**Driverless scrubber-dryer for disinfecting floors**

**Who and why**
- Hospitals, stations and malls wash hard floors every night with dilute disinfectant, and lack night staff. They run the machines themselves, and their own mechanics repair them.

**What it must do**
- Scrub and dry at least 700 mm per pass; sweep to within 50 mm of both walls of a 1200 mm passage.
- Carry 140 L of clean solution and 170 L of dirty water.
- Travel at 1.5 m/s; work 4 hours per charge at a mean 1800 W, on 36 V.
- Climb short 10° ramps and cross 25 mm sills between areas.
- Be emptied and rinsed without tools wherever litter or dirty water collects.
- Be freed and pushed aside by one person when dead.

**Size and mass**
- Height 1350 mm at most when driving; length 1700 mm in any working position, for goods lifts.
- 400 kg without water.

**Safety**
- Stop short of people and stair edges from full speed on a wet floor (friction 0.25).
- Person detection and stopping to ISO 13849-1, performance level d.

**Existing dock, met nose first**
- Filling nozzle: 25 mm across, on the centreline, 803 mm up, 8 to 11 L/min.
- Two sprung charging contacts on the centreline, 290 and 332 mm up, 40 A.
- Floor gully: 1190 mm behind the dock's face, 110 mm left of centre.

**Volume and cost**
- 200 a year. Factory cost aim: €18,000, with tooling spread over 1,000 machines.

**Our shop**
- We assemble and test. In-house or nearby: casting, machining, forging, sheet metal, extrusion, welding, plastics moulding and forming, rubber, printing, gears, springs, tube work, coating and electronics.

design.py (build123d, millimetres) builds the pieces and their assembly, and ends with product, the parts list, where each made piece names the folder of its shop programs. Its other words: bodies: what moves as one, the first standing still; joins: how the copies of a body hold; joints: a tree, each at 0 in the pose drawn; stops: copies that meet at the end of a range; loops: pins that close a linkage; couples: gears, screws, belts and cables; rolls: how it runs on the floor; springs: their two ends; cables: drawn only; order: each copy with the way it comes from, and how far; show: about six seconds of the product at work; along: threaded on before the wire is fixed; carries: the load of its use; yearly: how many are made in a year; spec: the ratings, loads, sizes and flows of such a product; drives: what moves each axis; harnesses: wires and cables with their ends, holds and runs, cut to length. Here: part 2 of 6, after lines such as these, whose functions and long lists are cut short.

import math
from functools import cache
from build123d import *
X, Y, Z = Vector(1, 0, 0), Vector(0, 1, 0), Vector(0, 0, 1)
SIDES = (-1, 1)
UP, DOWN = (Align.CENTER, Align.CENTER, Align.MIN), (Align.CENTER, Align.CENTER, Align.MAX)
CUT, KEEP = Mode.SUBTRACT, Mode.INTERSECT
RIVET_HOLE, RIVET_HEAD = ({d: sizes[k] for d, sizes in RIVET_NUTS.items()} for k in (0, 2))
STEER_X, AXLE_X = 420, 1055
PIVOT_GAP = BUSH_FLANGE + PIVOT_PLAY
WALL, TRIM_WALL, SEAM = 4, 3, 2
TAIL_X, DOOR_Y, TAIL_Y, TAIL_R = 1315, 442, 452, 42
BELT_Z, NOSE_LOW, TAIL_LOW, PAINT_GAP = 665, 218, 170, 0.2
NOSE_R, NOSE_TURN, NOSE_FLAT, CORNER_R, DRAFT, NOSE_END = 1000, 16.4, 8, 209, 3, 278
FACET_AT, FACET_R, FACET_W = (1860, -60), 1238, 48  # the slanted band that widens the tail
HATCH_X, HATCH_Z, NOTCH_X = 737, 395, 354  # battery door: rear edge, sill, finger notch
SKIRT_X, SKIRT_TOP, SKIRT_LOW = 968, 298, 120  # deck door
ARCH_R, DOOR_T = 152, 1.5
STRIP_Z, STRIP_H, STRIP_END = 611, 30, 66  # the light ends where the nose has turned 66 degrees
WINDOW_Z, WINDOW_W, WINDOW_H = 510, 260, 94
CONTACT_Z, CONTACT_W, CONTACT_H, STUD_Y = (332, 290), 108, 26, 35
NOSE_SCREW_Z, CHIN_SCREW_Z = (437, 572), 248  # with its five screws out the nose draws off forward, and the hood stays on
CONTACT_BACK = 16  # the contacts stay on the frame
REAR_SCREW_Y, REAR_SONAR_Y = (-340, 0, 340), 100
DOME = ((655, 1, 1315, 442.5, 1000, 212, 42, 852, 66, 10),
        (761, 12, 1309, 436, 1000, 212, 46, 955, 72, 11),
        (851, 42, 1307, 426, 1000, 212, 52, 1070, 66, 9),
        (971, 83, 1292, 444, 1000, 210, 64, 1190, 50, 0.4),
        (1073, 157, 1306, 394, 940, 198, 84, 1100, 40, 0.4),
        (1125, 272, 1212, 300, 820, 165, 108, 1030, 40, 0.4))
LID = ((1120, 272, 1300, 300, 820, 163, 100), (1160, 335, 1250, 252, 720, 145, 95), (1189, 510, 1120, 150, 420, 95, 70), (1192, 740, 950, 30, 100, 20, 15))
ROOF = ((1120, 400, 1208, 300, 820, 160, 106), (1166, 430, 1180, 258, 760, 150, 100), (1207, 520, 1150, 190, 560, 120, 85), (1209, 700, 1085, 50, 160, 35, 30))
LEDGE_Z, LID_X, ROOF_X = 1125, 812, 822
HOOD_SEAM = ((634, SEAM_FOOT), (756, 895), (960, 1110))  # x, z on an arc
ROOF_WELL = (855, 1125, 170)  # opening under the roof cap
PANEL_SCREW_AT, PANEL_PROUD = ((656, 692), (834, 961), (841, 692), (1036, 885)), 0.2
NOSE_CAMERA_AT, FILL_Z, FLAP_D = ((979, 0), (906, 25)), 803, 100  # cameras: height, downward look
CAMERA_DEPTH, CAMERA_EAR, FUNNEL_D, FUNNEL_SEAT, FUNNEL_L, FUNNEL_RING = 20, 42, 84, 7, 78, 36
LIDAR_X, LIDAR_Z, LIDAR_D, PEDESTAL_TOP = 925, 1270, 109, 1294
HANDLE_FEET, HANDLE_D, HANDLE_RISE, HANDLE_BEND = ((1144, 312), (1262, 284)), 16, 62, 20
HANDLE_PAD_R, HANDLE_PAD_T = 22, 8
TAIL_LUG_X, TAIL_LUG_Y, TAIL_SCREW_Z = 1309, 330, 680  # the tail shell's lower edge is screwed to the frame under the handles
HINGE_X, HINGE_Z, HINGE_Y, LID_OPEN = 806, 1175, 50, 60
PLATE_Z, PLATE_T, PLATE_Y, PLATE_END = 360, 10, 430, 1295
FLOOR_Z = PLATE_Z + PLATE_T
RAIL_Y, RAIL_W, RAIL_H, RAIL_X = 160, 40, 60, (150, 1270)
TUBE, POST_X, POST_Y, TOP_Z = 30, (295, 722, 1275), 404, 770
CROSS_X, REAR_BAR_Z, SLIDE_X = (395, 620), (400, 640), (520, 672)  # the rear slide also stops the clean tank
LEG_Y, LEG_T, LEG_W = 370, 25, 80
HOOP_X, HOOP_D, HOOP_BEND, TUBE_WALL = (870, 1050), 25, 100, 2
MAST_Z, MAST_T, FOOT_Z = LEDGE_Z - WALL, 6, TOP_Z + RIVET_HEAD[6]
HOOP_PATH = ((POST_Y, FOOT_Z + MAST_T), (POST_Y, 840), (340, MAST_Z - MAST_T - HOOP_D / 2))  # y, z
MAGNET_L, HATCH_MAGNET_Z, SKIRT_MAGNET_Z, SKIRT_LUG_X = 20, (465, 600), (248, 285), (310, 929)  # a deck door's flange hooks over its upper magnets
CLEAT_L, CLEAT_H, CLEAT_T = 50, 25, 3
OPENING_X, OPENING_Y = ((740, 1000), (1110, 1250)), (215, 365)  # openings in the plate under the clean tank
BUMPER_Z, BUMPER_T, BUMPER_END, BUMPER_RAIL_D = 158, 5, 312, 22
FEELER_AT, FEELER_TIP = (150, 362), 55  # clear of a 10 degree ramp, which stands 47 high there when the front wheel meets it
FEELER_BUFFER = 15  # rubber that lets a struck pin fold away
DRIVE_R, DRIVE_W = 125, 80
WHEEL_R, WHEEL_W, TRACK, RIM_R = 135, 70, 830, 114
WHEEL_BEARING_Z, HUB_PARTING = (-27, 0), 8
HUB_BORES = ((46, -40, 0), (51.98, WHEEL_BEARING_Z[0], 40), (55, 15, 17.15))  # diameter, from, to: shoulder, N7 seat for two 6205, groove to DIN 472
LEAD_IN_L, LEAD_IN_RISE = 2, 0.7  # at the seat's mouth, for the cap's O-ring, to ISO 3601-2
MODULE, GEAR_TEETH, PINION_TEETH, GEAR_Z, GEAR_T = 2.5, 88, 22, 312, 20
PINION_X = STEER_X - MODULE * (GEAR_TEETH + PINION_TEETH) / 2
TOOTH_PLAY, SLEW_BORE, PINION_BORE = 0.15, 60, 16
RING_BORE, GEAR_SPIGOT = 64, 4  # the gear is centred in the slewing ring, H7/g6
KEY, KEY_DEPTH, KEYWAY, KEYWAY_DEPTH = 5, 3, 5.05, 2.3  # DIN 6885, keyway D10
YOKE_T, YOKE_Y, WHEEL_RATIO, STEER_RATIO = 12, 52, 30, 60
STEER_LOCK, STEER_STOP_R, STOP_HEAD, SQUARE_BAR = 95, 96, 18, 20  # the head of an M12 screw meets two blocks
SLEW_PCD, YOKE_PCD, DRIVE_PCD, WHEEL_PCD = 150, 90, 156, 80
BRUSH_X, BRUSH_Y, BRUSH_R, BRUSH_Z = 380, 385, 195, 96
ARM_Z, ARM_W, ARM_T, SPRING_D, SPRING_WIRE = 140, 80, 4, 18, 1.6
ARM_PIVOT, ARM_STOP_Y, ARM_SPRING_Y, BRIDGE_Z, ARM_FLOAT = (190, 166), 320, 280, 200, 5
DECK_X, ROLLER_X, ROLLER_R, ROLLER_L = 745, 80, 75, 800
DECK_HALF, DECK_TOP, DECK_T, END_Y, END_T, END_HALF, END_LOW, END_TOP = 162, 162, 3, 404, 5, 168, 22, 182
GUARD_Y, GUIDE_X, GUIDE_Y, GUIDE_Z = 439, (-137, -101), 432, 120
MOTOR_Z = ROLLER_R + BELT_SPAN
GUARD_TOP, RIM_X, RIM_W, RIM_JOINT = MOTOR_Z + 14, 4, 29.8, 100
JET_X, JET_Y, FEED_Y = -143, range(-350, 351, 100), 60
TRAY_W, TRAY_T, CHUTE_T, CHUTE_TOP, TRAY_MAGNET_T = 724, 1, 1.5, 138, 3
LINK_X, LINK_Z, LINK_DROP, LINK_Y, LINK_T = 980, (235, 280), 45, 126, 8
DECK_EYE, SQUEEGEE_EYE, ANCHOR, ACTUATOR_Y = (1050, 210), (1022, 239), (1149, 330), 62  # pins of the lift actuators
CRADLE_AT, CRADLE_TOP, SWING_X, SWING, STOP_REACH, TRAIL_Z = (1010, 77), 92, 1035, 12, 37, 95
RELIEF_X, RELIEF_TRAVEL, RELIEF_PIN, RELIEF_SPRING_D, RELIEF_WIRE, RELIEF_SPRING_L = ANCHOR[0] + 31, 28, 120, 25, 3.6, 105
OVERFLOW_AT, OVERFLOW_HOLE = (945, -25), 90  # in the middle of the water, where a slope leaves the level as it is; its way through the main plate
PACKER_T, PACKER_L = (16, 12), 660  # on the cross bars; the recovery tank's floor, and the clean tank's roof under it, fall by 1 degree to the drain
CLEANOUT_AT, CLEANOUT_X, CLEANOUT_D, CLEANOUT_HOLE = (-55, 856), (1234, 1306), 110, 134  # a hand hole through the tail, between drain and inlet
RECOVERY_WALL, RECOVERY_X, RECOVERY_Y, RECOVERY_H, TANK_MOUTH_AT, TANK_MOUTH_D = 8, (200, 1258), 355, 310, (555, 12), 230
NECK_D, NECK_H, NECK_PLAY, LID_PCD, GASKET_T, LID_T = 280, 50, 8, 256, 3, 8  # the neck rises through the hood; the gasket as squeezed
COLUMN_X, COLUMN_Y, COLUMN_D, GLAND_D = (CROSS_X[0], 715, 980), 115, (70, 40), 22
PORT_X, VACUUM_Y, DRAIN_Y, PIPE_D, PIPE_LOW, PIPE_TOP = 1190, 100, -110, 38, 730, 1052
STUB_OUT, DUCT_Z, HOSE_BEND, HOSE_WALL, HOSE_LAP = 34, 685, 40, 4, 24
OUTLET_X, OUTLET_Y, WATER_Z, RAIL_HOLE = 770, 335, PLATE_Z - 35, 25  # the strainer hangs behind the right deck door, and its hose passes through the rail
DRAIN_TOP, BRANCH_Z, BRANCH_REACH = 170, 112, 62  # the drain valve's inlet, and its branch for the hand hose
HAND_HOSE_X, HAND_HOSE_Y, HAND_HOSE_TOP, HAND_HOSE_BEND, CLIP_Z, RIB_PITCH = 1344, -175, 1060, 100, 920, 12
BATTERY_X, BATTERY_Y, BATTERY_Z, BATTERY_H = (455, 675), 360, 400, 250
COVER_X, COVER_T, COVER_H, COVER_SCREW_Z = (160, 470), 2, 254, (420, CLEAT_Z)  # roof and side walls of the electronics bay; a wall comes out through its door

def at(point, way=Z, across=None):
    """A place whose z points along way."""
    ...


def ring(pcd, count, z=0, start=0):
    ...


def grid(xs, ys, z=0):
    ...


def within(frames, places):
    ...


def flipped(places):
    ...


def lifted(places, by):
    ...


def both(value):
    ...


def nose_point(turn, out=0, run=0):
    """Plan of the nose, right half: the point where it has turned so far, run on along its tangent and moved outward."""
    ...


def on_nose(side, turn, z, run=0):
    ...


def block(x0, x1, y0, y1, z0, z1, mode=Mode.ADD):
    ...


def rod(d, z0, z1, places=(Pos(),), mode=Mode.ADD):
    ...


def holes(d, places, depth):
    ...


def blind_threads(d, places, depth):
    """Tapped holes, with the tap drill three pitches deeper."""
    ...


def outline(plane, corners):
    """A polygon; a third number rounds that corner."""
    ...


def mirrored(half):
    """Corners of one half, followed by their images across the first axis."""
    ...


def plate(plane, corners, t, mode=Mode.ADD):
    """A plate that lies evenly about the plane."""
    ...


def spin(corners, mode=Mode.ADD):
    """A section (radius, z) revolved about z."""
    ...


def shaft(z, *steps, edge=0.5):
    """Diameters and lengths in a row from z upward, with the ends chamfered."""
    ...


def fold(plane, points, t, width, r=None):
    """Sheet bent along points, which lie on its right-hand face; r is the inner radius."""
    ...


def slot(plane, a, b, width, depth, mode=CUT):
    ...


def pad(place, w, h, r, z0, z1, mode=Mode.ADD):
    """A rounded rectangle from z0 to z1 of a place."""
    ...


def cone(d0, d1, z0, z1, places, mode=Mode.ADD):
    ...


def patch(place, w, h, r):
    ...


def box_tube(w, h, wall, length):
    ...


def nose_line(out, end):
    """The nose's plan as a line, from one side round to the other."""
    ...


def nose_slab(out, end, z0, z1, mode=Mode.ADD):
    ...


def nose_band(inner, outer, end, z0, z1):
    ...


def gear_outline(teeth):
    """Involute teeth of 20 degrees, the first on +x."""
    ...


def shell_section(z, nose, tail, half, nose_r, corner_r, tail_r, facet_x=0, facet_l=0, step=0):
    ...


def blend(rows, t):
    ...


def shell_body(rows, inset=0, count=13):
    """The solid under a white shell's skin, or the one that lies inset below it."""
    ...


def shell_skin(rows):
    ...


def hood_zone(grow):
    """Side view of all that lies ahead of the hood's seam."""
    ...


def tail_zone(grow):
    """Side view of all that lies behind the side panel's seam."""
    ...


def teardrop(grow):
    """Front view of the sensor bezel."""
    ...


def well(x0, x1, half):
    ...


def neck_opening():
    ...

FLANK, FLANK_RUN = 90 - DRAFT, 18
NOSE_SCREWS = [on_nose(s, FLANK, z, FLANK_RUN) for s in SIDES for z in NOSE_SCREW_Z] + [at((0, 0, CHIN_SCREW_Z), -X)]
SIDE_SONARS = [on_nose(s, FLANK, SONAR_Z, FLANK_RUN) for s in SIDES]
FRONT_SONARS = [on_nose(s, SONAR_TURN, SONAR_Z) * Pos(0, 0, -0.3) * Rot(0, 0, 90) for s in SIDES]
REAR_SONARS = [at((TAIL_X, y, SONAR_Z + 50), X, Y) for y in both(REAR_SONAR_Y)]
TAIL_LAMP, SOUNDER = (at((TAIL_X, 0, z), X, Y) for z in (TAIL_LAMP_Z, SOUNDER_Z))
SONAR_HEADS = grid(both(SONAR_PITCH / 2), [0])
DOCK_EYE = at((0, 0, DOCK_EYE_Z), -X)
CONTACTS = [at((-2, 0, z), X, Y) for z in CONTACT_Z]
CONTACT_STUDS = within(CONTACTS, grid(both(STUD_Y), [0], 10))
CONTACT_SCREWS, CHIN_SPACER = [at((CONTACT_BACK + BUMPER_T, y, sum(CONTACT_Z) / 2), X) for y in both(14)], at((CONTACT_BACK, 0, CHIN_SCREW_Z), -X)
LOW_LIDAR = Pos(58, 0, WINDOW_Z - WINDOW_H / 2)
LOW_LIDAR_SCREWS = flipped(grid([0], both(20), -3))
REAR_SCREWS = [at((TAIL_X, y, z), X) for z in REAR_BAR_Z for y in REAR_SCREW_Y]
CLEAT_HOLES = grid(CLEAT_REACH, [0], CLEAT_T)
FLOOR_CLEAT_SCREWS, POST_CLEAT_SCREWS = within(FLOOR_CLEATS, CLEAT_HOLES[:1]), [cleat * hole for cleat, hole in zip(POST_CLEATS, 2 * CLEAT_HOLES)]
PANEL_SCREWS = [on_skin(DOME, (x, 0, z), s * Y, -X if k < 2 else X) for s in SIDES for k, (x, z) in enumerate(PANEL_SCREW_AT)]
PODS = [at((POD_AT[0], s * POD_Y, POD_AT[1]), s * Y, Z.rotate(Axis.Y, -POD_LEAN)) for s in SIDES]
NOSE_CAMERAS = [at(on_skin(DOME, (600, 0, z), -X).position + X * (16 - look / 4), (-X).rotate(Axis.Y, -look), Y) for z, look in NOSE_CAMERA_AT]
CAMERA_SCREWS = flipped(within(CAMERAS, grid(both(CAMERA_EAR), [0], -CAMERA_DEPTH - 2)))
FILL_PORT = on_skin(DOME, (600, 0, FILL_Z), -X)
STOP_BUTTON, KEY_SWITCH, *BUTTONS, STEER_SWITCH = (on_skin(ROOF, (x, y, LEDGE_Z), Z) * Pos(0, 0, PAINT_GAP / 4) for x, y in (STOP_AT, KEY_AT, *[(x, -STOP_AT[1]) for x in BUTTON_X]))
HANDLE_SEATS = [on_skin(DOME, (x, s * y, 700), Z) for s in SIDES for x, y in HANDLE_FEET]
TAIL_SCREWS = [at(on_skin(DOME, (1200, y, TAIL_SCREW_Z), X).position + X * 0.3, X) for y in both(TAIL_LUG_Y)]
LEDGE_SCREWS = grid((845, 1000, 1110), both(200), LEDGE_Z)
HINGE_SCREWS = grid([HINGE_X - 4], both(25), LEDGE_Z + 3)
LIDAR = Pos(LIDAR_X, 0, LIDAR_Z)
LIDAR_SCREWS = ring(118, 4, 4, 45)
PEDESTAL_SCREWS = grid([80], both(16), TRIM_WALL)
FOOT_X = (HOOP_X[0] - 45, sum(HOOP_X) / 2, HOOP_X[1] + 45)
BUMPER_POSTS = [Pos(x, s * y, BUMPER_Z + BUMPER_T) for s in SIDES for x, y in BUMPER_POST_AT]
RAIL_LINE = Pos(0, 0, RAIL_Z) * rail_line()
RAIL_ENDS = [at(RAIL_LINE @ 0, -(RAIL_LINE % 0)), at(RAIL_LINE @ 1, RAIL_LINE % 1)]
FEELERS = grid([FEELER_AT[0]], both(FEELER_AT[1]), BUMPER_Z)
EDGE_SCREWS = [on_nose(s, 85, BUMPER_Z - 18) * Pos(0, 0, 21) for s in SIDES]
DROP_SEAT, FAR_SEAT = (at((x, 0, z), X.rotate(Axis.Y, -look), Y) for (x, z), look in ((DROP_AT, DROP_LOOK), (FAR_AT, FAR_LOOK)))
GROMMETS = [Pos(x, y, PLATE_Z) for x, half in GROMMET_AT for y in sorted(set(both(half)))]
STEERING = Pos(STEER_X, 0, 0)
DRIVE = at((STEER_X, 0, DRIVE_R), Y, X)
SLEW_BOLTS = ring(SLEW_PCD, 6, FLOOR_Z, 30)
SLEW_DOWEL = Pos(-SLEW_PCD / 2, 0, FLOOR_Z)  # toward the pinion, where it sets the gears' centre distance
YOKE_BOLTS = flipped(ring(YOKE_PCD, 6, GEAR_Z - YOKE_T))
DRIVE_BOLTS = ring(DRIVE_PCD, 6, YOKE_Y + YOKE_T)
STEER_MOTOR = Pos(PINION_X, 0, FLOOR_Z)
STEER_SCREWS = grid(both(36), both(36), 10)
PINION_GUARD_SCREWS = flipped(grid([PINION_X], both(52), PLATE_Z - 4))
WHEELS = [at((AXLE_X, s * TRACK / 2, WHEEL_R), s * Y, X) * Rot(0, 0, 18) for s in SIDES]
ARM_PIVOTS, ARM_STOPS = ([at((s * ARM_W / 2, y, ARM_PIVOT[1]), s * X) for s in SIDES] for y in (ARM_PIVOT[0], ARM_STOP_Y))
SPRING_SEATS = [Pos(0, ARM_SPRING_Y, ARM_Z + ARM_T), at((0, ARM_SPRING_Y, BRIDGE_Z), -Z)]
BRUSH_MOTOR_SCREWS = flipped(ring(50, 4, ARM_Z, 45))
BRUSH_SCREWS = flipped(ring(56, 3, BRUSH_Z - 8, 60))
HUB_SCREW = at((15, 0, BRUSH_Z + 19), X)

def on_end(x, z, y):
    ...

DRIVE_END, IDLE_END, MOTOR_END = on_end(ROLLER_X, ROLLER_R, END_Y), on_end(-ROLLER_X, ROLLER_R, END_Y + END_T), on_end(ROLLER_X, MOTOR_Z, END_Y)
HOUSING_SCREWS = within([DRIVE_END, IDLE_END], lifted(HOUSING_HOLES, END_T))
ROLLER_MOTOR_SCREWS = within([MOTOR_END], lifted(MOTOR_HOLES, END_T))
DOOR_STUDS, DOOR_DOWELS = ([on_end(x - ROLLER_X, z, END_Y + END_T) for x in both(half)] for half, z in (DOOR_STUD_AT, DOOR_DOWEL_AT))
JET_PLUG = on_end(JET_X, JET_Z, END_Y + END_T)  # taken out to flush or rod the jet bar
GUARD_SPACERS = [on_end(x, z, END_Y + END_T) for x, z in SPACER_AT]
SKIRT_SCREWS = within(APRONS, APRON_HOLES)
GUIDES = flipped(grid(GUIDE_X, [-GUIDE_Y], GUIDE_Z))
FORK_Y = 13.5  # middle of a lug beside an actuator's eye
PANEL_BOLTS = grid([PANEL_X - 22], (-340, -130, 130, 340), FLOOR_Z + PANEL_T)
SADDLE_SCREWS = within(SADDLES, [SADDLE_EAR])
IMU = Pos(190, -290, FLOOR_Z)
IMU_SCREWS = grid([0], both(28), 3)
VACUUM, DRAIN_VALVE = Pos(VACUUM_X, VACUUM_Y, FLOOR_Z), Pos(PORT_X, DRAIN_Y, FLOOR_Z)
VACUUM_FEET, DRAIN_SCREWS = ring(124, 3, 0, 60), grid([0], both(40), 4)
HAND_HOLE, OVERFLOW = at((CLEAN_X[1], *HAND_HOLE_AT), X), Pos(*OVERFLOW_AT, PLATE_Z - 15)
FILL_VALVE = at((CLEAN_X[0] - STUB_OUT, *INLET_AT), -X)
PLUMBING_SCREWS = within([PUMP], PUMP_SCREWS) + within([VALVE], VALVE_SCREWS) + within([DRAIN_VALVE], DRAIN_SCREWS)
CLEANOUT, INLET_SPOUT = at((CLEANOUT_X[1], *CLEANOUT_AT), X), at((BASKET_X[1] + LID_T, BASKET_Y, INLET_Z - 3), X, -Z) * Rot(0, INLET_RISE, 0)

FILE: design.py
FILL_MOUTHS = [FILL_PORT * at((0, 0, -FUNNEL_SEAT - FUNNEL_L), -Z), FILL_VALVE * Pos(0, 0, 70)]
TANK_STOPS = [at((x, s * (RECOVERY_Y + 1), TOP_Z), Z, s * Y) for x in CROSS_X for s in SIDES]


def make_hood():
    with BuildPart() as hood:
        add(shell_skin(DOME))
        extrude(hood_zone(0), amount=500, both=True, mode=KEEP)
        split(bisect_by=Plane.XY.offset(BELT_Z))
        for opening in (neck_opening(), well(*ROOF_WELL)):
            extrude(opening, amount=10, both=True, mode=CUT)
        extrude(teardrop(1), amount=250, dir=X, mode=CUT)
        holes(6.6, LEDGE_SCREWS[::3] + HINGE_SCREWS, 10)
    return hood.part


def make_tail_shell():
    with BuildPart() as shell:
        add(shell_skin(DOME))
        extrude(tail_zone(0), amount=500, both=True, mode=KEEP)
        split(bisect_by=Plane.XY.offset(BELT_Z))
        extrude(well(*ROOF_WELL), amount=10, both=True, mode=CUT)
        holes(6.6, LEDGE_SCREWS + lifted(HANDLE_SEATS, 2), 10)
        holes(5.5, TAIL_SCREWS, 10)
        rod(CLEANOUT_HOLE, -30, 10, [CLEANOUT], CUT)
    return shell.part


def flank_line():
    """The dome's flank in the front view, as arcs between its tangents."""
    spot = lambda t: Vector(blend(DOME, t)[3], blend(DOME, t)[0])
    tangents = [(spot(t), (spot(t) - spot(t - 1e-5 if t > 0.3 else 0)).normalized()) for t in (0.28, 0.46, 0.56, 0.66, 0.76, 0.84, 0.91, 0.98)]
    corners = []
    for (p, u), (q, v) in zip(tangents, tangents[1:]):
        corner = p + u * ((q - p).cross(v).Z / u.cross(v).Z)
        corners.append((corner.X, corner.Y, (min((corner - p).length, (corner - q).length) - WALL) / math.tan(math.radians(u.get_angle(v) / 2))))
    (y0, z0, _), (y1, z1, _) = spot(0), tangents[-1][0]
    return [(0, z0), (y0, z0), *corners, (y1, z1), (0, z1)]


@cache
def side_panel():
    with BuildPart() as flank:
        plate(Plane.YZ.offset(900), flank_line(), 600)
        block(600, 1200, 100, 500, BELT_Z + 0.3, HOOD_SEAM[2][1] - SEAM - 0.5, KEEP)
        extrude(hood_zone(SEAM), amount=510, both=True, mode=CUT)
        extrude(tail_zone(SEAM), amount=510, both=True, mode=CUT)
    with BuildPart() as panel:
        add(Solid.thicken(Shell(flank.faces().filter_by(lambda face: face.normal_at().Y > 0.1)), -WALL))
        holes(4.5, lifted(PANEL_SCREWS[4:], 2), 10)
        pad(PODS[1], 102, 32, 4, -120, -25, CUT)  # the camera comes out here
    return panel.part


def left_hand(part):
    with BuildPart() as image:
        add(part)
        mirror(about=Plane.XZ, mode=Mode.REPLACE)
    return image.part


def make_right_side_panel():
    return side_panel()


def make_left_side_panel():
    return left_hand(side_panel())


def make_panel_tab():
    with BuildPart() as tab:
        block(-10, 48, -8, 8, -WALL - 10.15, -WALL - 0.15)
        holes(3.3, [Pos()], 20)
    return tab.part


def finger_slot():
    with BuildSketch(Plane.XY.offset(LEDGE_Z)) as sketch:
        SlotCenterPoint((335, 0), (335, 42), 14)
    return sketch.sketch


def make_lid():
    with BuildPart() as lid:
        add(shell_skin(LID))
        block(0, LID_X, -400, 400, LEDGE_Z + 2, 1300, KEEP)
        extrude(finger_slot(), amount=100, mode=CUT)
    return lid.part


def make_lid_seal():
    with BuildPart() as seal:
        for inset, mode in ((4, Mode.ADD), (30, CUT)):
            _, nose, tail, half, nose_r, corner_r, tail_r = DOME[-1][:7]
            extrude(shell_section(LEDGE_Z, nose + inset, tail, half - inset, nose_r - inset, corner_r - inset, tail_r), amount=3, dir=Z, mode=mode)
        split(bisect_by=Plane.YZ.offset(HINGE_X - 70), keep=Keep.BOTTOM)
    return seal.part


def make_neck_collar():
    with BuildPart() as collar:  # stretched over the tank's neck, it keeps spilt water outside the hood
        rod(NECK_D + 44, 0, 2)
        rod(NECK_D - 1, 0, 2, mode=CUT)
    return collar.part


def make_lid_pad():
    with BuildPart() as lid_pad:
        block(HINGE_X - 70, HINGE_X - 12, -44, 44, HINGE_Z + 3, 1200)
        add(shell_body(LID, WALL + 0.1), mode=KEEP)
    return lid_pad.part


def roof_body(inset):
    """The solid under the roof cap, which steps down to the lid."""
    with BuildPart() as body:
        add(shell_body(ROOF, inset))
        split(bisect_by=Plane((ROOF_X + inset, 0, LEDGE_Z), z_dir=X.rotate(Axis.Y, DRAFT)))
        fillet(body.faces().sort_by(Axis.X)[0].edges().sort_by(Axis.Z)[1:], 2 * WALL - inset)
    return body.part


def mast_opening():
    with BuildSketch(Plane.XY.offset(LEDGE_Z + 20)) as sketch:
        SlotCenterPoint((LIDAR_X + 18, 0), (LIDAR_X, 0), 136)
    return sketch.sketch


def make_roof_cap():
    with BuildPart() as roof:
        add(roof_body(0))
        add(roof_body(WALL), mode=CUT)
        split(bisect_by=Plane.XY.offset(LEDGE_Z + PAINT_GAP / 2))
        extrude(mast_opening(), amount=100, mode=CUT)
        holes(22.3, lifted([STOP_BUTTON, KEY_SWITCH, *BUTTONS, STEER_SWITCH], 2), 10)
    return roof.part


# ---- Trim, moulded from ABS
def moulding(raised, ground, hollow, lumps, pockets):
    """A shape raised over a ground and hollowed from behind, with lumps inside it and pockets sunk into these from the front."""
    add(raised)
    add(hollow, mode=CUT)
    add(ground, mode=CUT)
    for solid in lumps:
        add(solid)
    for solid in pockets:
        add(solid, mode=CUT)


@cache
def pedestal_solids():
    rows = ((1184, 808, 1086, 132), (1204, 826, 1062, 104), (1226, 835, 1049, 88), (1260, 843, 1040, 76), (PEDESTAL_TOP, 850, 1032, 65))  # z, from x, to x, half width
    screws, bodies = within([LIDAR], PEDESTAL_SCREWS), []
    for wall in (0, TRIM_WALL):
        with BuildPart() as body:
            loft([patch(Pos((a + b) / 2, 0, z - wall), b - a - 2 * wall, 2 * (half - wall), half - wall - 6) for z, a, b, half in rows])
        bodies.append(body.part)
    with BuildPart() as bosses:
        cone(15, 16, -TRIM_WALL, PEDESTAL_TOP - LIDAR_Z - TRIM_WALL - 1, screws)
    with BuildPart() as pockets:
        rod(5.5, -TRIM_WALL, 0, screws)
        cone(9.6, 10.6, 0, 25, screws)
        rod(LIDAR_D + 2, PEDESTAL_TOP - TRIM_WALL, PEDESTAL_TOP + 2, [Pos(LIDAR_X, 0, 0)])
    return bodies[0], shell_body(ROOF, -0.1), bodies[1], bosses.solids(), pockets.solids()


def make_pedestal():
    with BuildPart() as pedestal:
        moulding(*pedestal_solids())
    return pedestal.part


def camera_tunnel(place, look, wall):
    """A camera's recess, or with a wall the tunnel round it and the ribs for its screws. The tool draws at look degrees to the camera's axis."""
    seat, reach = place * Pos(0, 0, -CAMERA_DEPTH), 70
    draw, slope, drop = seat * Rot(look, 0, 0), math.tan(math.radians(1.5)), math.tan(math.radians(look))
    with BuildPart() as tunnel:
        height = 26.8 / math.cos(math.radians(look)) + 2 * wall
        loft([patch(draw * Pos(0, drop * z / 2, z), 70.6 + 2 * (wall + slope * z), height + (2 * slope + drop) * z, 2 + wall) for z in (-12, reach)])
        if wall:
            loft([patch(draw * Pos(0, drop * 3, z), 2 * CAMERA_EAR + 8 + slope * z, 4.5 + 1.6 * drop + 0.02 * z, 1) for z in (-12, reach)])
        split(bisect_by=Plane(seat))
    return tunnel.part


@cache
def bezel_solids():
    def plug(grow, depth):
        with BuildPart() as body:
            loft([teardrop(grow - 1.5), Pos(240, 0, 0) * teardrop(grow + 2)])
            add(shell_body(DOME, depth), mode=KEEP)
        return body.part

    cameras = [(place, look) for place, (_, look) in zip(NOSE_CAMERAS, NOSE_CAMERA_AT)]
    with BuildPart() as lumps:
        add([camera_tunnel(*camera, TRIM_WALL) for camera in cameras])
        cone(FLAP_D + 6, FLAP_D + 12, -FUNNEL_SEAT, 0, [FILL_PORT])
        add(shell_body(DOME, 1), mode=KEEP)
    with BuildPart() as port:
        cone(FUNNEL_D, FUNNEL_D + 3, -FUNNEL_SEAT, -3, [FILL_PORT])
        cone(FLAP_D + 0.4, FLAP_D + 5, -3, 4, [FILL_PORT])
    return plug(0, 0) + plug(12, WALL + 0.1), shell_body(DOME, WALL + 2.6), plug(-TRIM_WALL, TRIM_WALL), lumps.solids(), [port.part, *(camera_tunnel(*camera, 0) for camera in cameras)]


def make_nose_bezel():
    with BuildPart() as bezel:
        moulding(*bezel_solids())
        holes(1.7, CAMERA_SCREWS[:4], 7)
    return bezel.part


def make_fill_funnel():
    """Guides the nozzle of the dock or of a tap hose, 25 across, into a socket with an O-ring 25 x 3, so that the water opens the fill valve."""
    r, bore, groove = FUNNEL_D / 2, 12.6, 14.9
    with BuildPart() as funnel:  # with a spigot for a hose of 25 bore
        spin([(r, 0), (r + 8, 0), (r + 8, -5), (r, -5), (19, -30), (19, -50), (12.5, -50), (12.5, -FUNNEL_L), (9.5, -FUNNEL_L), (9.5, -45), (bore, -45), (bore, -30)])
        rod(2 * groove, -FUNNEL_RING - 2, 2 - FUNNEL_RING, mode=CUT)
    return funnel.part


def make_fill_flap():
    with BuildPart() as flap:  # the dock's nozzle pushes through the slit
        rod(FLAP_D, -3, 0)
        slot(Plane.XY, (-39, 0), (39, 0), 3, 10)
    return flap.part


@cache
def pod_solids():
    rows = ((0, 0, 0, 108, 56, 14), (-22, 0, 6, 132, 90, 28), (-60, 0, 13, 154, 126, 46), (-140, 0, 22, 184, 172, 66))  # depth, up, back, height, width, radius
    bodies = []
    for wall in (0, TRIM_WALL):
        with BuildPart() as body:
            loft([patch(PODS[1] * Pos(u, v, z - wall), h - 1.4 * wall, w - 1.4 * wall, r - wall) for z, u, v, h, w, r in rows])
        bodies.append(body.part)
    with BuildPart() as lump:
        add(camera_tunnel(PODS[1], 0, TRIM_WALL))
        split(bisect_by=Plane(PODS[1]).offset(-1), keep=Keep.BOTTOM)
    return bodies[0], shell_body(DOME, -PANEL_PROUD), bodies[1], [lump.part], [camera_tunnel(PODS[1], 0, 0)]


@cache
def camera_pod():
    with BuildPart() as pod:
        moulding(*pod_solids())
        holes(1.7, CAMERA_SCREWS[6:], 7)
    return pod.part


def make_right_pod():
    return camera_pod()


def make_left_pod():
    return left_hand(camera_pod())


def make_blister():
    with BuildPart() as blister:
        for z, a, b in ((0, 33, 22), (5, 29, 18.5), (9, 17, 10)):
            with BuildSketch(Plane.XY.offset(z)):
                Ellipse(a, b)
        loft()
    return blister.part


def handle_line(side):
    a, b = HANDLE_SEATS[side + 1:side + 3]
    with BuildLine() as line:
        FilletPolyline([(seat * Pos(0, 0, rise)).position for seat, rise in ((a, 0), (a, HANDLE_RISE), (b, HANDLE_RISE), (b, 0))], radius=HANDLE_BEND)
    return line.wire()


def handle(side):
    line = handle_line(side)
    with BuildPart() as grip:
        with BuildSketch(Plane(line @ 0, z_dir=line % 0)):
            Circle(HANDLE_D / 2)
        sweep(path=line)
        blind_threads(6, flipped(HANDLE_SEATS[side + 1:side + 3]), 10)
    return grip.part


def make_left_handle():
    return handle(-1)


def make_right_handle():
    return handle(1)


def make_handle_pad():
    with BuildPart() as backing:  # bedded in adhesive, it spreads a handle's load over the shell
        spin([(3.3, 0), (6, 0), (HANDLE_PAD_R, HANDLE_PAD_T / 2), (HANDLE_PAD_R, HANDLE_PAD_T), (3.3, HANDLE_PAD_T)])
    return backing.part


def make_hose_clip():
    seat, d = Pos(HAND_HOSE_X, HAND_HOSE_Y, CLIP_Z), PIPE_D + 2 * HOSE_WALL
    with BuildPart() as clip:
        pad(seat * Pos(-40, 0, 0), 44, 36, 2, -18, 18)
        add(shell_body(DOME, -PANEL_PROUD), mode=CUT)
        rod(d + 7, -18, 18, [seat])
        rod(d, -18, 18, [seat], CUT)
        pad(seat * Pos(d / 2, 0, 0), d, d - 3, 1, -18, 18, CUT)
    return clip.part


# ---- Black covers
def make_nose_cover():
    with BuildPart() as light_way:
        nose_strip(-WALL - 1, 1, 16, STRIP_END - 6)
        with Locations([on_nose(s, turn, STRIP_Z, NOSE_FLAT / 2) for s in SIDES for turn in (2, 6.8, 11.6, NOSE_TURN)]):  # webs
            Box(40, 18, 40, mode=CUT)
    with BuildPart() as cover:
        nose_band(-WALL, 0, NOSE_END, NOSE_LOW, BELT_Z - PAINT_GAP)
        for z, w, h, r in ((WINDOW_Z, WINDOW_W, WINDOW_H, 16), *[(z, CONTACT_W + 1.5, CONTACT_H + 1, 8.5) for z in CONTACT_Z]):
            loft([patch(at((x, 0, z), X, Y), w * (1 - x / NOSE_R), h, r) for x in (0, 20)], mode=CUT)
        add(light_way.part, mode=CUT)
        holes(18.5, lifted([*within(FRONT_SONARS + SIDE_SONARS, SONAR_HEADS), DOCK_EYE], 2), 10)
        holes(5.5, NOSE_SCREWS, 10)
    return cover.part


def nose_strip(inner, outer, height, turn):
    nose_band(inner, outer, NOSE_END, STRIP_Z - height / 2, STRIP_Z + height / 2)
    for s in SIDES:
        with Locations(on_nose(s, turn, STRIP_Z) * Pos(0, s * 150, 0)):
            Box(100, 300, 200, mode=CUT)


def make_light_diffuser():
    with BuildPart() as diffuser:
        nose_strip(0.05, 3.05, STRIP_H, STRIP_END)
        fillet(diffuser.edges().filter_by(lambda e: e.length < 3.1).sort_by(Axis.X)[-4:], 13)
    return diffuser.part


@cache
def pocket_solids():
    front, depth = at((0, 0, WINDOW_Z), X, Y), 100

    def box(wall):  # the floor is level, and the ceiling has the draft of both
        loft([patch(front * Pos(0, -less / 2, x), WINDOW_W + 2 * wall - less, WINDOW_H + 2 * wall - less, 16 + wall - less / 2) for x, less in ((0, 0), (depth + wall, 4))])

    with BuildPart() as raised:
        pad(front, WINDOW_W + 24, WINDOW_H + 24, 28, 0, 30)
        nose_slab(-WALL - 2.6, NOSE_END, 400, 600, CUT)
        box(TRIM_WALL)
    with BuildPart() as ground:
        block(-60, 60, -220, 220, 380, 640)
        nose_slab(-WALL - 0.05, NOSE_END, 300, 700, CUT)
    with BuildPart() as hollow:
        box(0)
    with BuildPart() as cable_way:
        pad(at((0, 0, LOW_LIDAR.position.Z + 18), X, Y), 54, 22, 8, depth, depth + 5)
    return raised.part, ground.part, hollow.part, [], [cable_way.part]


def make_lidar_pocket():
    with BuildPart() as pocket:
        moulding(*pocket_solids())
        holes(4.5, within([LOW_LIDAR], lifted(LOW_LIDAR_SCREWS, 1)), 5)
    return pocket.part


def make_sonar_hood():
    with BuildPart() as hood:
        loft([patch(Pos(), 64, 44, 20), patch(Pos(0, 0, 7), 54, 28, 13)])
        rod(20, 0, 8, SONAR_HEADS, CUT)
    return hood.part


def make_contact_bar():
    with BuildPart() as bar:
        pad(Pos(), CONTACT_W, CONTACT_H, 8, 0, 10)
    return bar.part


def make_contact_block():
    with BuildPart() as holder:
        block(0, CONTACT_BACK, -68, 68, CONTACT_Z[1] - 22, CONTACT_Z[0] + 22)
        nose_slab(-WALL - 0.05, NOSE_END, 200, 400, KEEP)
        for place in CONTACTS:
            pad(place, CONTACT_W + 0.6, CONTACT_H + 0.6, 8.3, 0, 10, CUT)
        rod(6.6, 0, 10, CONTACT_STUDS, CUT)
        holes(3.3, CONTACT_SCREWS, 20)
    return holder.part


def flank_body(inset):
    """The solid under the right side cover: the door's plane, a conical facet, and the wider tail."""
    low, high, inner = TAIL_LOW - 30, BELT_Z + 30, TAIL_Y - TAIL_R - 12
    y, rise = DOOR_Y - inset * 1.02, TAIL_Y - DOOR_Y
    with BuildPart() as body:
        plate(Plane.XY.offset((low + high) / 2), [(400, inner), (TAIL_X - inset, inner), (TAIL_X - inset, TAIL_Y - inset, TAIL_R - inset), (400, TAIL_Y - inset)], high - low)
        with Locations(at((FACET_AT[0], y - rise, FACET_AT[1]), Y, X)):
            Cone(FACET_R + FACET_W, FACET_R - 2 * FACET_W, 3 * rise, align=UP, mode=KEEP)
        plate(Plane.XY.offset((low + high) / 2), [(NOSE_END - 30, inner), (1200, inner), (1200, DOOR_Y - inset), (NOSE_END - 30, DOOR_Y - inset)], high - low)
        plate(Plane.XY.offset((low + high) / 2), [(1100, inner), (TAIL_X - inset, inner), (TAIL_X - inset, TAIL_Y - inset, TAIL_R - inset), (1100, TAIL_Y - inset)], high - low)
    return body.part


def flank_openings():
    """Side view of the battery hatch, its finger notch, the deck door and the wheel arch."""
    with BuildSketch(Plane.XZ) as openings:
        add(outline(Plane.XY, [(200, HATCH_Z), (HATCH_X, HATCH_Z, 47), (HATCH_X, 720), (200, 720)]))
        add(outline(Plane.XY, [(200, 100), (SKIRT_X + SEAM, 100), (SKIRT_X + SEAM, SKIRT_TOP + SEAM, 6), (200, SKIRT_TOP + SEAM)]))
        with Locations((NOTCH_X, HATCH_Z)):
            RectangleRounded(64, 30, 12)
        with Locations((AXLE_X, WHEEL_R)):
            Circle(ARCH_R)
    return openings.sketch


@cache
def side_cover():
    with BuildPart() as cover:
        add(flank_body(0))
        add(flank_body(WALL), mode=CUT)
        block(NOSE_END + SEAM, 1400, TAIL_Y - TAIL_R + 3, 500, TAIL_LOW, BELT_Z - PAINT_GAP, KEEP)
        extrude(flank_openings(), amount=500, both=True, mode=CUT)
    return cover.part


def make_right_side_cover():
    return side_cover()


def make_left_side_cover():
    return left_hand(side_cover())


def make_rear_cover():
    half = TAIL_Y - TAIL_R + 1
    with BuildPart() as cover:
        block(TAIL_X - WALL, TAIL_X, -half, half, TAIL_LOW, BELT_Z - PAINT_GAP)
        pad(at((TAIL_X, 0, TAIL_LOW), X, Y), 260, 380, 50, -10, 1, CUT)  # suction hose
        pad(at((TAIL_X, HAND_HOSE_Y + 12, FLOOR_Z + BRANCH_Z + 32), X, Y), 66, 90, 30, -10, 1, CUT)  # hand hose
        for z in range(450, 530, 15):
            slot(Plane.YZ.offset(TAIL_X), (VACUUM_Y - 60, z), (VACUUM_Y + 60, z), 6, 20)  # exhaust
        holes(5.5, REAR_SCREWS, 10)
        holes(18.5, within(REAR_SONARS, SONAR_HEADS), 10)
        holes(22.3, [TAIL_LAMP, SOUNDER], 10)
    return cover.part


def make_battery_door():
    x0, x1, z0, z1 = NOSE_END + SEAM, HATCH_X - SEAM, HATCH_Z + SEAM, BELT_Z - SEAM
    with BuildPart() as door:
        plate(Plane.XZ, [(x0, z0, 6), (x1, z0, 45), (x1, z1, 2), (x0, z1, 2)], DOOR_T)
    return door.part


@cache
def deck_door():
    x0 = NOSE_END + SEAM
    with BuildPart() as door:
        fold(Plane.YZ.offset((x0 + SKIRT_X) / 2), [(TAIL_Y, SKIRT_LOW), (TAIL_Y, SKIRT_TOP), (DOOR_Y, SKIRT_TOP)], DOOR_T, SKIRT_X - x0)
        rod(2 * ARCH_R, -100, 100, WHEELS[1:], CUT)
        plate(Plane.XZ, [(200, 100), (345, 100), (345, 200, 20), (200, 200)], 1000, CUT)  # bumper
    return door.part


def make_right_deck_door():
    return deck_door()


def make_left_deck_door():
    return left_hand(deck_door())

def make_key_clip():
    with BuildPart() as clip:
        pad(Pos(), 24, 12, 2, 0, 8)
        rod(3.48, -20, 20, [at((0, 0, 5), X)], CUT)
        block(-20, 20, -1.3, 1.3, 5, 9, CUT)  # the key snaps in here
    return clip.part


def make_nose_key():
    with BuildPart() as key:  # undoes the nose screws
        with BuildLine() as line:
            FilletPolyline([(-30, 0, 5), (33, 0, 5), (33, 20, 5)], radius=5)
        with BuildSketch(Plane((-30, 0, 5), z_dir=X)):
            RegularPolygon(1.5, 6, major_radius=False)
        sweep(path=line.wire())
    return key.part


def make_cleat():
    with BuildPart() as cleat:  # bonded inside a cover
        plate(Plane.XZ, [(0, 0), (CLEAT_L, 0), (CLEAT_L, CLEAT_T), (CLEAT_T, CLEAT_T), (CLEAT_T, CLEAT_H), (0, CLEAT_H)], 30)
        holes(6.6, CLEAT_HOLES, CLEAT_T)
    return cleat.part


def make_shell_guide():
    face = -WALL - 0.07
    with BuildPart() as guide:  # bonded inside the hood or a side cover, it lines up the seam between white and black
        plate(Plane.XZ, [(-36, face), (-1, face), (0, face - 0.6), (24, face - 6, 2), (24, face - 12, 2), (-36, face - 12, 2)], 10)
    return guide.part


# ---- Welded frame
def make_main_plate():
    with BuildPart() as deck:
        nose_slab(-12, NOSE_END, PLATE_Z, FLOOR_Z)
        plate(Plane.XY.offset(PLATE_Z + PLATE_T / 2), mirrored([(NOSE_END, nose_line(-12, NOSE_END).bounding_box().max.Y), (NOSE_END + 10, PLATE_Y), (PLATE_END, PLATE_Y, 10),
                                                                (PLATE_END, 34, 5), (PORT_X, 34, 30)]), PLATE_T)
        for x0, x1 in OPENING_X:
            for place in grid([(x0 + x1) / 2], both(sum(OPENING_Y) / 2), PLATE_Z):
                pad(place, x1 - x0, OPENING_Y[1] - OPENING_Y[0], 25, 0, PLATE_T, CUT)
        through = [(SLEW_BORE, [STEER_MOTOR]), (OVERFLOW_HOLE, [OVERFLOW]), (50, [*GROMMETS, DRAIN_VALVE]), (11, BUMPER_POSTS), (8, [STEERING * SLEW_DOWEL]),
                   (9, within([STEERING], SLEW_BOLTS)), (6, [*within([STEER_MOTOR], STEER_SCREWS), *FLOOR_CLEAT_SCREWS, *PANEL_BOLTS, *within([VACUUM], VACUUM_FEET)]),
                   (5, PLUMBING_SCREWS + PINION_GUARD_SCREWS), (4, within([IMU], IMU_SCREWS))]
        for d, places in through:
            holes(d, [Pos(p.position.X, p.position.Y, FLOOR_Z) for p in places], PLATE_T)
    return deck.part


def make_chassis_rail():
    with BuildPart() as rail:
        box_tube(RAIL_W, RAIL_H, 3, RAIL_X[1] - RAIL_X[0])
        rod(RAIL_HOLE, *both(RAIL_W), [at((0, WATER_Z - PLATE_Z + RAIL_H / 2, OUTLET_X - RAIL_X[0]), X)], CUT)
    return rail.part


def make_axle_leg():
    with BuildPart() as leg:
        block(-LEG_W / 2, LEG_W / 2, -LEG_T / 2, LEG_T / 2, -35, PLATE_Z - WHEEL_R)
        rod(25, -20, 20, [at((0, 0, 0), Y)], CUT)
    return leg.part


def make_leg_gusset():
    y0, y1 = RAIL_Y + RAIL_W / 2, LEG_Y - LEG_T
    with BuildPart() as gusset:
        plate(Plane.YZ, [(y0, PLATE_Z), (y0, PLATE_Z - 54), (y0 + 60, PLATE_Z - 54, 20), (y1 - 15, 190), (y1, 190), (y1, PLATE_Z)], PLATE_T)
    return gusset.part


def make_link_hanger():
    x, z = CRADLE_AT
    with BuildPart() as hanger:
        plate(Plane.XZ, [(LINK_X - 22, PLATE_Z), (LINK_X - 22, 200, 30), (x - 24, z - 22, 18), (x + 24, z - 22, 18), (x + 80, PLATE_Z)], LINK_T)
        rod(12, -10, 10, [at((u, 0, v), Y) for u, v in (*[(LINK_X, h) for h in LINK_Z], CRADLE_AT)], CUT)
    return hanger.part


def make_axle_tie():
    with BuildPart() as bar:  # keeps the link hangers from splaying
        block(*both(SQUARE_BAR / 2), *both(LINK_Y + LINK_T / 2 + PIVOT_GAP), 0, SQUARE_BAR)
    return bar.part


def make_steering_stop():
    with BuildPart() as stop:
        block(*both(SQUARE_BAR / 2), *both(SQUARE_BAR / 2), GEAR_Z + GEAR_T + 2, PLATE_Z)
    return stop.part


def make_actuator_lug():
    top = PLATE_Z - ANCHOR[1]
    with BuildPart() as lug:
        plate(Plane.XZ, [(-12, top), (-12, -12, 12), (12, -12, 12), (24, top)], 6)
        rod(6.1, -5, 5, [at((0, 0, 0), Y)], CUT)
    return lug.part


def make_relief_block():
    with BuildPart() as bar:  # joins two actuator lugs to a slide, which runs greased under the main plate
        block(RELIEF_X - SQUARE_BAR, RELIEF_X, *both(FORK_Y - 3), ANCHOR[1] - 13, PLATE_Z - 3)
        holes(12, [at((RELIEF_X, 0, ANCHOR[1]), X)], SQUARE_BAR)
    return bar.part


def make_relief_seat():
    seat, back = RELIEF_X + RELIEF_SPRING_L, RELIEF_X + RELIEF_PIN
    with BuildPart() as bar:  # takes the spring and guides the pin
        block(seat, back, *both(15), ANCHOR[1] - 18, PLATE_Z)
        holes(16.5, [at((back, 0, ANCHOR[1]), X)], back - seat)
    return bar.part


def make_relief_stop():
    with BuildPart() as bar:  # ends the slide's way, and braces the seat
        block(RELIEF_X + RELIEF_TRAVEL, RELIEF_X + RELIEF_SPRING_L, *both(10), PLATE_Z - 12, PLATE_Z)
    return bar.part


def make_relief_spring():
    return make_ring(RELIEF_SPRING_D - 2 * RELIEF_WIRE, RELIEF_SPRING_D, RELIEF_SPRING_L)


def make_brush_lug():
    y, z = ARM_PIVOT
    rise = (ARM_STOP_Y - y) * math.sin(math.radians(ARM_FLOAT)) - 0.45
    with BuildPart() as lug:
        plate(Plane.YZ, [(y + 25, PLATE_Z), (y - 18, z + 20, 30), (y - 18, z - 20, 15), (ARM_STOP_Y + 20, z - 28, 15), (ARM_STOP_Y + 20, z + 30, 10), (y + 115, BRIDGE_Z + 15, 20), (y + 85, PLATE_Z)], LINK_T)
        rod(12, -10, 10, [at((0, y, z), X)], CUT)
        slot(Plane.YZ, (ARM_STOP_Y - 0.3, z - rise), (ARM_STOP_Y - 0.3, z + rise), 11, 20)
    return lug.part


def make_spring_bridge():
    with BuildPart() as bridge:
        block(*both(ARM_W / 2 + PIVOT_GAP), -18, 18, 0, PLATE_T)
        rod(8, 0, PLATE_T, mode=CUT)
    return bridge.part


def make_door_lug():
    with BuildPart() as lug:
        plate(Plane.XZ, [(-20, PLATE_Z), (-11, SKIRT_MAGNET_Z[0] - 12, 5), (11, SKIRT_MAGNET_Z[0] - 12, 5), (20, PLATE_Z)], LINK_T)
        rod(6, -5, 5, [at((0, 0, z), Y) for z in SKIRT_MAGNET_Z], CUT)
    return lug.part


def make_post():
    with BuildPart() as post:
        box_tube(TUBE, TUBE, 3, TOP_Z - TUBE - FLOOR_Z)
        holes(RIVET_HOLE[6], [at((0, -TUBE / 2, z - FLOOR_Z), -Y) for z in HATCH_MAGNET_Z] + [at((s * TUBE / 2, 0, z - FLOOR_Z), s * X) for s in SIDES for z in COVER_SCREW_Z], 4)
    return post.part


def make_top_rail():
    with BuildPart() as rail:
        box_tube(TUBE, TUBE, 3, POST_X[2] - POST_X[0] + TUBE)
        holes(RIVET_HOLE[6], [at((0, TUBE / 2, x - POST_X[0] + TUBE / 2), Y) for x in FOOT_X], 4)
    return rail.part


def make_cross_bar():
    with BuildPart() as bar:
        box_tube(TUBE, TUBE, 3, 2 * POST_Y - TUBE)
    return bar.part


def packer(t):
    with BuildPart() as bar:
        Box(SQUARE_BAR, PACKER_L, t, align=UP)
    return bar.part


def make_front_packer():
    return packer(PACKER_T[0])


def make_rear_packer():
    return packer(PACKER_T[1])


def make_rear_bar():
    with BuildPart() as bar:
        box_tube(20, TUBE, 2.5, 2 * POST_Y)
        holes(RIVET_HOLE[5], [at((10, 0, y + POST_Y), X) for y in REAR_SCREW_Y], 4)
    return bar.part


def make_tail_lug():
    foot, top = REAR_BAR_Z[1] + TUBE / 2, TAIL_SCREW_Z + 12
    with BuildPart() as lug:
        plate(Plane.YZ.offset(TAIL_LUG_X - PLATE_T / 2), [(-20, foot), (20, foot), (14, top, 5), (-14, top, 5)], PLATE_T)
        holes(5, [at((TAIL_LUG_X, 0, TAIL_SCREW_Z), X)], PLATE_T)
    return lug.part


def make_battery_slide():
    with BuildPart() as bar:
        block(-10, 10, -BATTERY_Y - 26, BATTERY_Y + 26, 0, BATTERY_Z - FLOOR_Z)
        rod(8, 0, 40, grid([0], both(BATTERY_Y + 14)), CUT)
    return bar.part


def make_nose_bracket():
    x = POST_X[0] - TUBE / 2
    corner, tip = (nose_point(FLANK, -WALL, run) for run in ((x - nose_point(FLANK, -WALL).X) / math.cos(math.radians(DRAFT)), FLANK_RUN - 10))
    with BuildPart() as bracket:
        fold(Plane.XY, [(x, POST_Y - 8), (x, corner.Y), (tip.X, tip.Y)], 5, 20)
        holes(5, [on_nose(1, FLANK, 0, FLANK_RUN)], 12)
    return bracket.part


def make_contact_bracket():
    half = [(24, PLATE_Z), (24, CONTACT_Z[1] - 22, 10), (10, CHIN_SCREW_Z - 9, 4)]
    with BuildPart() as bracket:  # takes the dock's push, and the nose cover's lowest screw
        plate(Plane.YZ.offset(CONTACT_BACK + BUMPER_T / 2), half + [(-y, *rest) for y, *rest in reversed(half)], BUMPER_T)
        holes(4.5, CONTACT_SCREWS, BUMPER_T)
        holes(5, [CHIN_SPACER], BUMPER_T)
    return bracket.part


def make_tank_stop():
    with BuildPart() as stop:
        plate(Plane.XZ, [(0, 0), (30, 0), (14, 60, 4), (0, 60, 4)], 6)
    return stop.part


def make_tank_peg():
    foot, tip = COLUMN_D[0] / 2 - 2, COLUMN_D[0] / 2 - 6
    with BuildPart() as peg:  # stands in a column of the recovery tank
        plate(Plane.XZ, [(-foot, 0), (foot, 0), (tip, 40, 10), (-tip, 40, 10)], 6)
    return peg.part


# ---- Mast
def hoop_line():
    with BuildLine() as line:
        FilletPolyline([(0, -y, z) for y, z in HOOP_PATH] + [(0, y, z) for y, z in reversed(HOOP_PATH)], radius=HOOP_BEND)
    return line.wire()


def make_mast_hoop():
    with BuildPart() as hoop:
        with BuildSketch(Plane(hoop_line() @ 0)):
            Circle(HOOP_D / 2)
            Circle(HOOP_D / 2 - TUBE_WALL, mode=CUT)
        sweep(path=hoop_line())
    return hoop.part


def make_mast_foot():
    with BuildPart() as foot:
        block(FOOT_X[0] - 15, FOOT_X[2] + 15, -17, 17, 0, MAST_T)
        rod(6.6, 0, MAST_T, grid(FOOT_X + HOOP_X, [0]), CUT)  # screws, and vents under the hoops
    return foot.part


def make_mast_plate():
    with BuildPart() as top:
        pad(Pos(960, 0, MAST_Z), 350, 440, 30, -MAST_T, 0)
        holes(6, LEDGE_SCREWS + HINGE_SCREWS, 20)
        holes(36, [Pos(LIDAR_X, 0, MAST_Z)], MAST_T)
        pad(Pos(1000, 0, MAST_Z), 56, 310, 20, -MAST_T, 0, CUT)  # cables
    return top.part


def make_lidar_column():
    with BuildPart() as column:
        rod(50, 0, LIDAR_Z - MAST_T - MAST_Z)
        rod(46, 0, 200, mode=CUT)
    return column.part


def make_lidar_plate():
    with BuildPart() as seat:
        rod(130, -MAST_T, 0)
        pad(Pos(60, 0, 0), 62, 56, 10, -MAST_T, 0)
        holes(36, [Pos()], MAST_T)
        holes(4, LIDAR_SCREWS, 20)
        holes(5, PEDESTAL_SCREWS, 30)
    return seat.part


# ---- Bumper
def make_bumper_plate():
    with BuildPart() as shelf:
        nose_slab(2, BUMPER_END - 2, BUMPER_Z, BUMPER_Z + BUMPER_T)
        pad(Pos(355, 0, BUMPER_Z), 200, 760, 40, 0, 10, CUT)
        holes(11, BUMPER_POSTS, BUMPER_T)
        rod(4, 0, BUMPER_T, FEELERS, CUT)
    return shelf.part


def make_bumper_rim():
    with BuildPart() as rim:
        nose_band(-2, 2, 262, BUMPER_Z - 34, BUMPER_Z)
        holes(4, EDGE_SCREWS, 30)
    return rim.part


def make_bumper_rail():
    with BuildPart() as rail:
        with BuildSketch(Plane(RAIL_ENDS[0])):
            Circle(BUMPER_RAIL_D / 2)
            Circle(BUMPER_RAIL_D / 2 - TUBE_WALL, mode=CUT)
        sweep(path=RAIL_LINE)
    return rail.part


def make_bumper_post():
    height = PLATE_Z - BUMPER_Z - BUMPER_T
    with BuildPart() as post:
        shaft(0, (22, height))
        blind_threads(10, [Pos(0, 0, height), *flipped([Pos()])], 24)
    return post.part


def sensor_bracket(seat):
    knee, tip = ((seat * Pos(0, run, 0)).position for run in (-30, 18))
    with BuildPart() as bracket:
        fold(Plane.XZ, [(knee.X, BUMPER_Z + BUMPER_T), (knee.X, knee.Z), (tip.X, tip.Z)], BUMPER_T, 32)
        holes(16, [seat], BUMPER_T)
    return bracket.part


def make_drop_bracket():
    return sensor_bracket(DROP_SEAT)


def make_far_bracket():
    return sensor_bracket(FAR_SEAT)


def make_feeler_pin():
    with BuildPart() as pin:
        shaft(FEELER_TIP - BUMPER_Z, (11, 26), (8, 56), (12, BUMPER_Z - FEELER_TIP - FEELER_BUFFER - 82))
        blind_threads(4, [Pos(0, 0, -FEELER_BUFFER)], 8)
    return pin.part


# ---- Steered drive
def make_steering_gear():
    with BuildPart() as gear:
        extrude(gear_outline(GEAR_TEETH), amount=GEAR_T, dir=Z)
        shaft(GEAR_T - 1, (RING_BORE - 0.02, GEAR_SPIGOT + 1))
        rod(SLEW_BORE, 0, GEAR_T + GEAR_SPIGOT, mode=CUT)
        rod(9, 0, GEAR_T, ring(YOKE_PCD, 6), CUT)
        holes(12, [Pos(STEER_STOP_R, 0, GEAR_T)], GEAR_T)
    return gear.part


def keyed_bore(d, z0, z1):
    """A bore with its keyway."""
    rod(d, z0, z1, mode=CUT)
    block(0, d / 2 + KEYWAY_DEPTH, *both(KEYWAY / 2), z0, z1, CUT)


def key_seat(d, z, length):
    slot(Plane.YZ.offset(d / 2), (0, z - (length - KEY) / 2), (0, z + (length - KEY) / 2), KEY, 2 * KEY_DEPTH)


def make_steering_pinion():
    with BuildPart() as pinion:
        extrude(gear_outline(PINION_TEETH), amount=GEAR_T + 4, dir=Z)
        keyed_bore(PINION_BORE, 0, GEAR_T + 4)
    return pinion.part


def make_pinion_guard():
    seat, room = Pos(PINION_X, 0, PLATE_Z), MODULE * (PINION_TEETH + 2) + 6
    with BuildPart() as guard:  # keeps fingers out of the mesh
        pad(seat, 20, 120, 8, -4, 0)
        rod(room + 6, -60, 0, [seat])
        rod(room, -57, 0, [seat], CUT)
        rod(MODULE * (GEAR_TEETH + 2) + 6, 0, PLATE_Z, [STEERING], CUT)
        holes(5.5, PINION_GUARD_SCREWS, 4)
    return guard.part


def make_yoke_top():
    with BuildPart() as top:
        plate(Plane.XY.offset(GEAR_Z - YOKE_T / 2), [(-80, YOKE_Y + YOKE_T + 8, 5), (-80, -64, 45), (80, -64, 45), (80, YOKE_Y + YOKE_T + 8, 5)], YOKE_T)
        holes(50, [Pos(0, 0, GEAR_Z)], YOKE_T)
        holes(9, YOKE_BOLTS, YOKE_T)
        holes(4, [STEERING.inverse() * SADDLE_SCREWS[0]], 2 * YOKE_T)
    return top.part


def make_yoke_leg():
    top = GEAR_Z - YOKE_T
    hub = Pos(-STEER_X, 0, 0) * DRIVE
    with BuildPart() as leg:
        block(-74, 74, YOKE_Y, YOKE_Y + YOKE_T, DRIVE_R, top)
        rod(184, YOKE_Y, YOKE_Y + YOKE_T, [hub])
        rod(131, 0, 100, [hub], CUT)
        holes(9, within([hub], DRIVE_BOLTS), YOKE_T)
        pad(at((0, YOKE_Y, top), Y, X), 44, 80, 12, 0, YOKE_T, CUT)  # motor leads
    return leg.part


def make_yoke_rib():
    top = GEAR_Z - YOKE_T
    with BuildPart() as rib:
        plate(Plane.YZ, [(YOKE_Y, top), (-30, top), (-30, top - 8), (YOKE_Y - 10, top - 48), (YOKE_Y, top - 48)], LINK_T)
    return rib.part


# ---- Rear wheels; z points outward
def hub_casting(stock=0):
    """The hub with its draft, and with stock on the faces that are turned."""
    half, rim = WHEEL_W / 2 - 2 + stock, RIM_R + stock
    with BuildPart() as casting:
        spin([(19, HUB_PARTING), (20.5, -half), (34, -half), (36, 4, 4), (102, 4, 4), (104, -half), (rim, -half), (rim + stock / 2, HUB_PARTING), (rim, half), (104, half), (100, 12, 6), (40, 12, 5), (35, half), (20.5, half)])
        for place in ring(0, 6):
            with BuildSketch(Plane(place * at((33, 0, 11), X, Y))) as root:
                Trapezoid(10, 19, 84, align=UP[1:])
            with BuildSketch(Plane(place * at((104, 0, 11), X, Y))) as tip:
                Trapezoid(10, 15, 84, align=UP[1:])
            loft([root.sketch, tip.sketch])
    return casting.part


def make_wheel_hub():
    r, mouth = HUB_BORES[1][0] / 2, WHEEL_W / 2 - 2
    with BuildPart() as hub:
        add(hub_casting())
        for d, z0, z1 in HUB_BORES:
            rod(d, z0, z1, mode=CUT)
        spin([(0, mouth - LEAD_IN_L), (r, mouth - LEAD_IN_L), (r + LEAD_IN_RISE, mouth), (0, mouth)], CUT)
    return hub.part


def make_tyre():
    half = WHEEL_W / 2
    with BuildPart() as tyre:
        spin([(RIM_R, -half), (WHEEL_R - 1, -half, 9), (WHEEL_R, 0), (WHEEL_R - 1, half, 9), (RIM_R, half)])
    return tyre.part


def make_hub_cap():
    with BuildPart() as cap:
        shaft(23, (52.05, 3), (48.8, 2.8), (52.05, 4.2), (60, 9), edge=1)  # with a groove for an O-ring 48 x 2
        rod(44, 23, 39.5, mode=CUT)
    return cap.part


def make_stub_axle():
    with BuildPart() as axle:
        shaft(-97, (20, 24), (16, 4), (24.97, 24), (40, 10), (32, 8), (25, 41.5), (12.8, 3.2), (16, 20.8), edge=1.5)
    return axle.part


def make_inner_spacer():
    with BuildPart() as spacer:
        rod(32, 0, 12)
        rod(25.2, 0, 12, mode=CUT)
    return spacer.part


def make_outer_spacer():
    with BuildPart() as spacer:
        rod(51.8, 0, 12)
        rod(46, 0, 12, mode=CUT)
    return spacer.part


# ---- Side brush arms
def make_brush_arm():
    y0, y1, top = ARM_PIVOT[0] - 16, BRUSH_Y + 36, ARM_PIVOT[1] + 14
    with BuildPart() as arm:
        fold(Plane.XZ.offset(-(y0 + y1) / 2), [(-ARM_W / 2, top), (-ARM_W / 2, ARM_Z), (ARM_W / 2, ARM_Z), (ARM_W / 2, top)], ARM_T, y1 - y0)
        holes(8, ARM_PIVOTS + ARM_STOPS + SPRING_SEATS[:1], ARM_T)
        rod(24, ARM_Z, ARM_Z + ARM_T, [Pos(0, BRUSH_Y, 0)], CUT)
        holes(5.5, within([Pos(0, BRUSH_Y, 0)], BRUSH_MOTOR_SCREWS), ARM_T)
    return arm.part


def make_brush_hub():
    with BuildPart() as hub:
        shaft(BRUSH_Z - 4, (29.8, 4), (74, 10), (30, 26))
        rod(12, 0, 200, mode=CUT)
        holes(6, BRUSH_SCREWS, 20)
        holes(6, [HUB_SCREW], 12)
    return hub.part


# ---- Roller deck
def make_deck_hood():
    with BuildPart() as hood:
        fold(Plane.XZ, [(DECK_HALF, 30), (DECK_HALF, DECK_TOP), (-DECK_HALF, DECK_TOP), (-DECK_HALF, 30)], DECK_T, 2 * END_Y)
        pad(at((DECK_HALF, 0, 103), X, Y), TRAY_W - 20, 62, 8, -5, 1, CUT)  # debris leaves here
        holes(7, grid([JET_X], JET_Y, DECK_TOP), DECK_T)
    return hood.part


def make_end_plate():
    with BuildPart() as end:
        plate(Plane.XZ.offset(END_Y + END_T / 2), [(-END_HALF, END_LOW, 3), (DECK_HALF, END_LOW, 2), (DECK_HALF, MOTOR_Z + 48, 25), (RIM_X, MOTOR_Z + 48, 25),
                                                   (RIM_X, END_TOP, 8), (-END_HALF, END_TOP, 3)], END_T)
        rod(2 * ROLLER_R + 6, -10, 10, [IDLE_END], CUT)  # the other roller slides out here
        rod(30, 0, END_T, [DRIVE_END, MOTOR_END], CUT)
        holes(5.5, HOUSING_SCREWS[:3], END_T)
        for screw in ROLLER_MOTOR_SCREWS:  # slots tension the belt
            x, _, z = screw.position
            slot(Plane.XZ.offset(END_Y), (x, z - 2), (x, z + 1), 6.6, 20)
        holes(5, GUARD_SPACERS, END_T)
        holes(6, DOOR_DOWELS, END_T)
        holes(8, [JET_PLUG], END_T)
    return end.part


def make_idler_door():
    """Sits on two dowels and comes off with its skirt, by two hand knobs."""
    low, edge = END_LOW + 6, RIM_X - SEAM
    with BuildPart() as door:
        pad(on_end((edge - END_HALF) / 2, (low + END_TOP) / 2, END_Y + END_T), END_HALF + edge, END_TOP - low, 8, 0, END_T)
        rod(30, 0, END_T, [IDLE_END], CUT)
        rod(9, 0, END_T, DOOR_STUDS, CUT)
        rod(6.2, 0, END_T, DOOR_DOWELS, CUT)
        holes(5.5, HOUSING_SCREWS[3:], END_T)
        holes(5, SKIRT_SCREWS[:2], 40)
    return door.part


def make_guide_tab():
    with BuildPart() as tab:
        plate(Plane.XY.offset(GUIDE_Z + END_T / 2), [(GUIDE_X[0] - 16, -END_Y - 2 * END_T), (GUIDE_X[0] - 16, -GUIDE_Y - 13, 10), (GUIDE_X[1] + 16, -GUIDE_Y - 13, 10), (GUIDE_X[1] + 16, -END_Y - 2 * END_T)], END_T)
        holes(8, GUIDES, END_T)
    return tab.part


def make_guide_roller():
    with BuildPart() as roller:
        shaft(0.2, (30, 54.6), edge=2)
        rod(10.1, 0, 60, mode=CUT)
    return roller.part
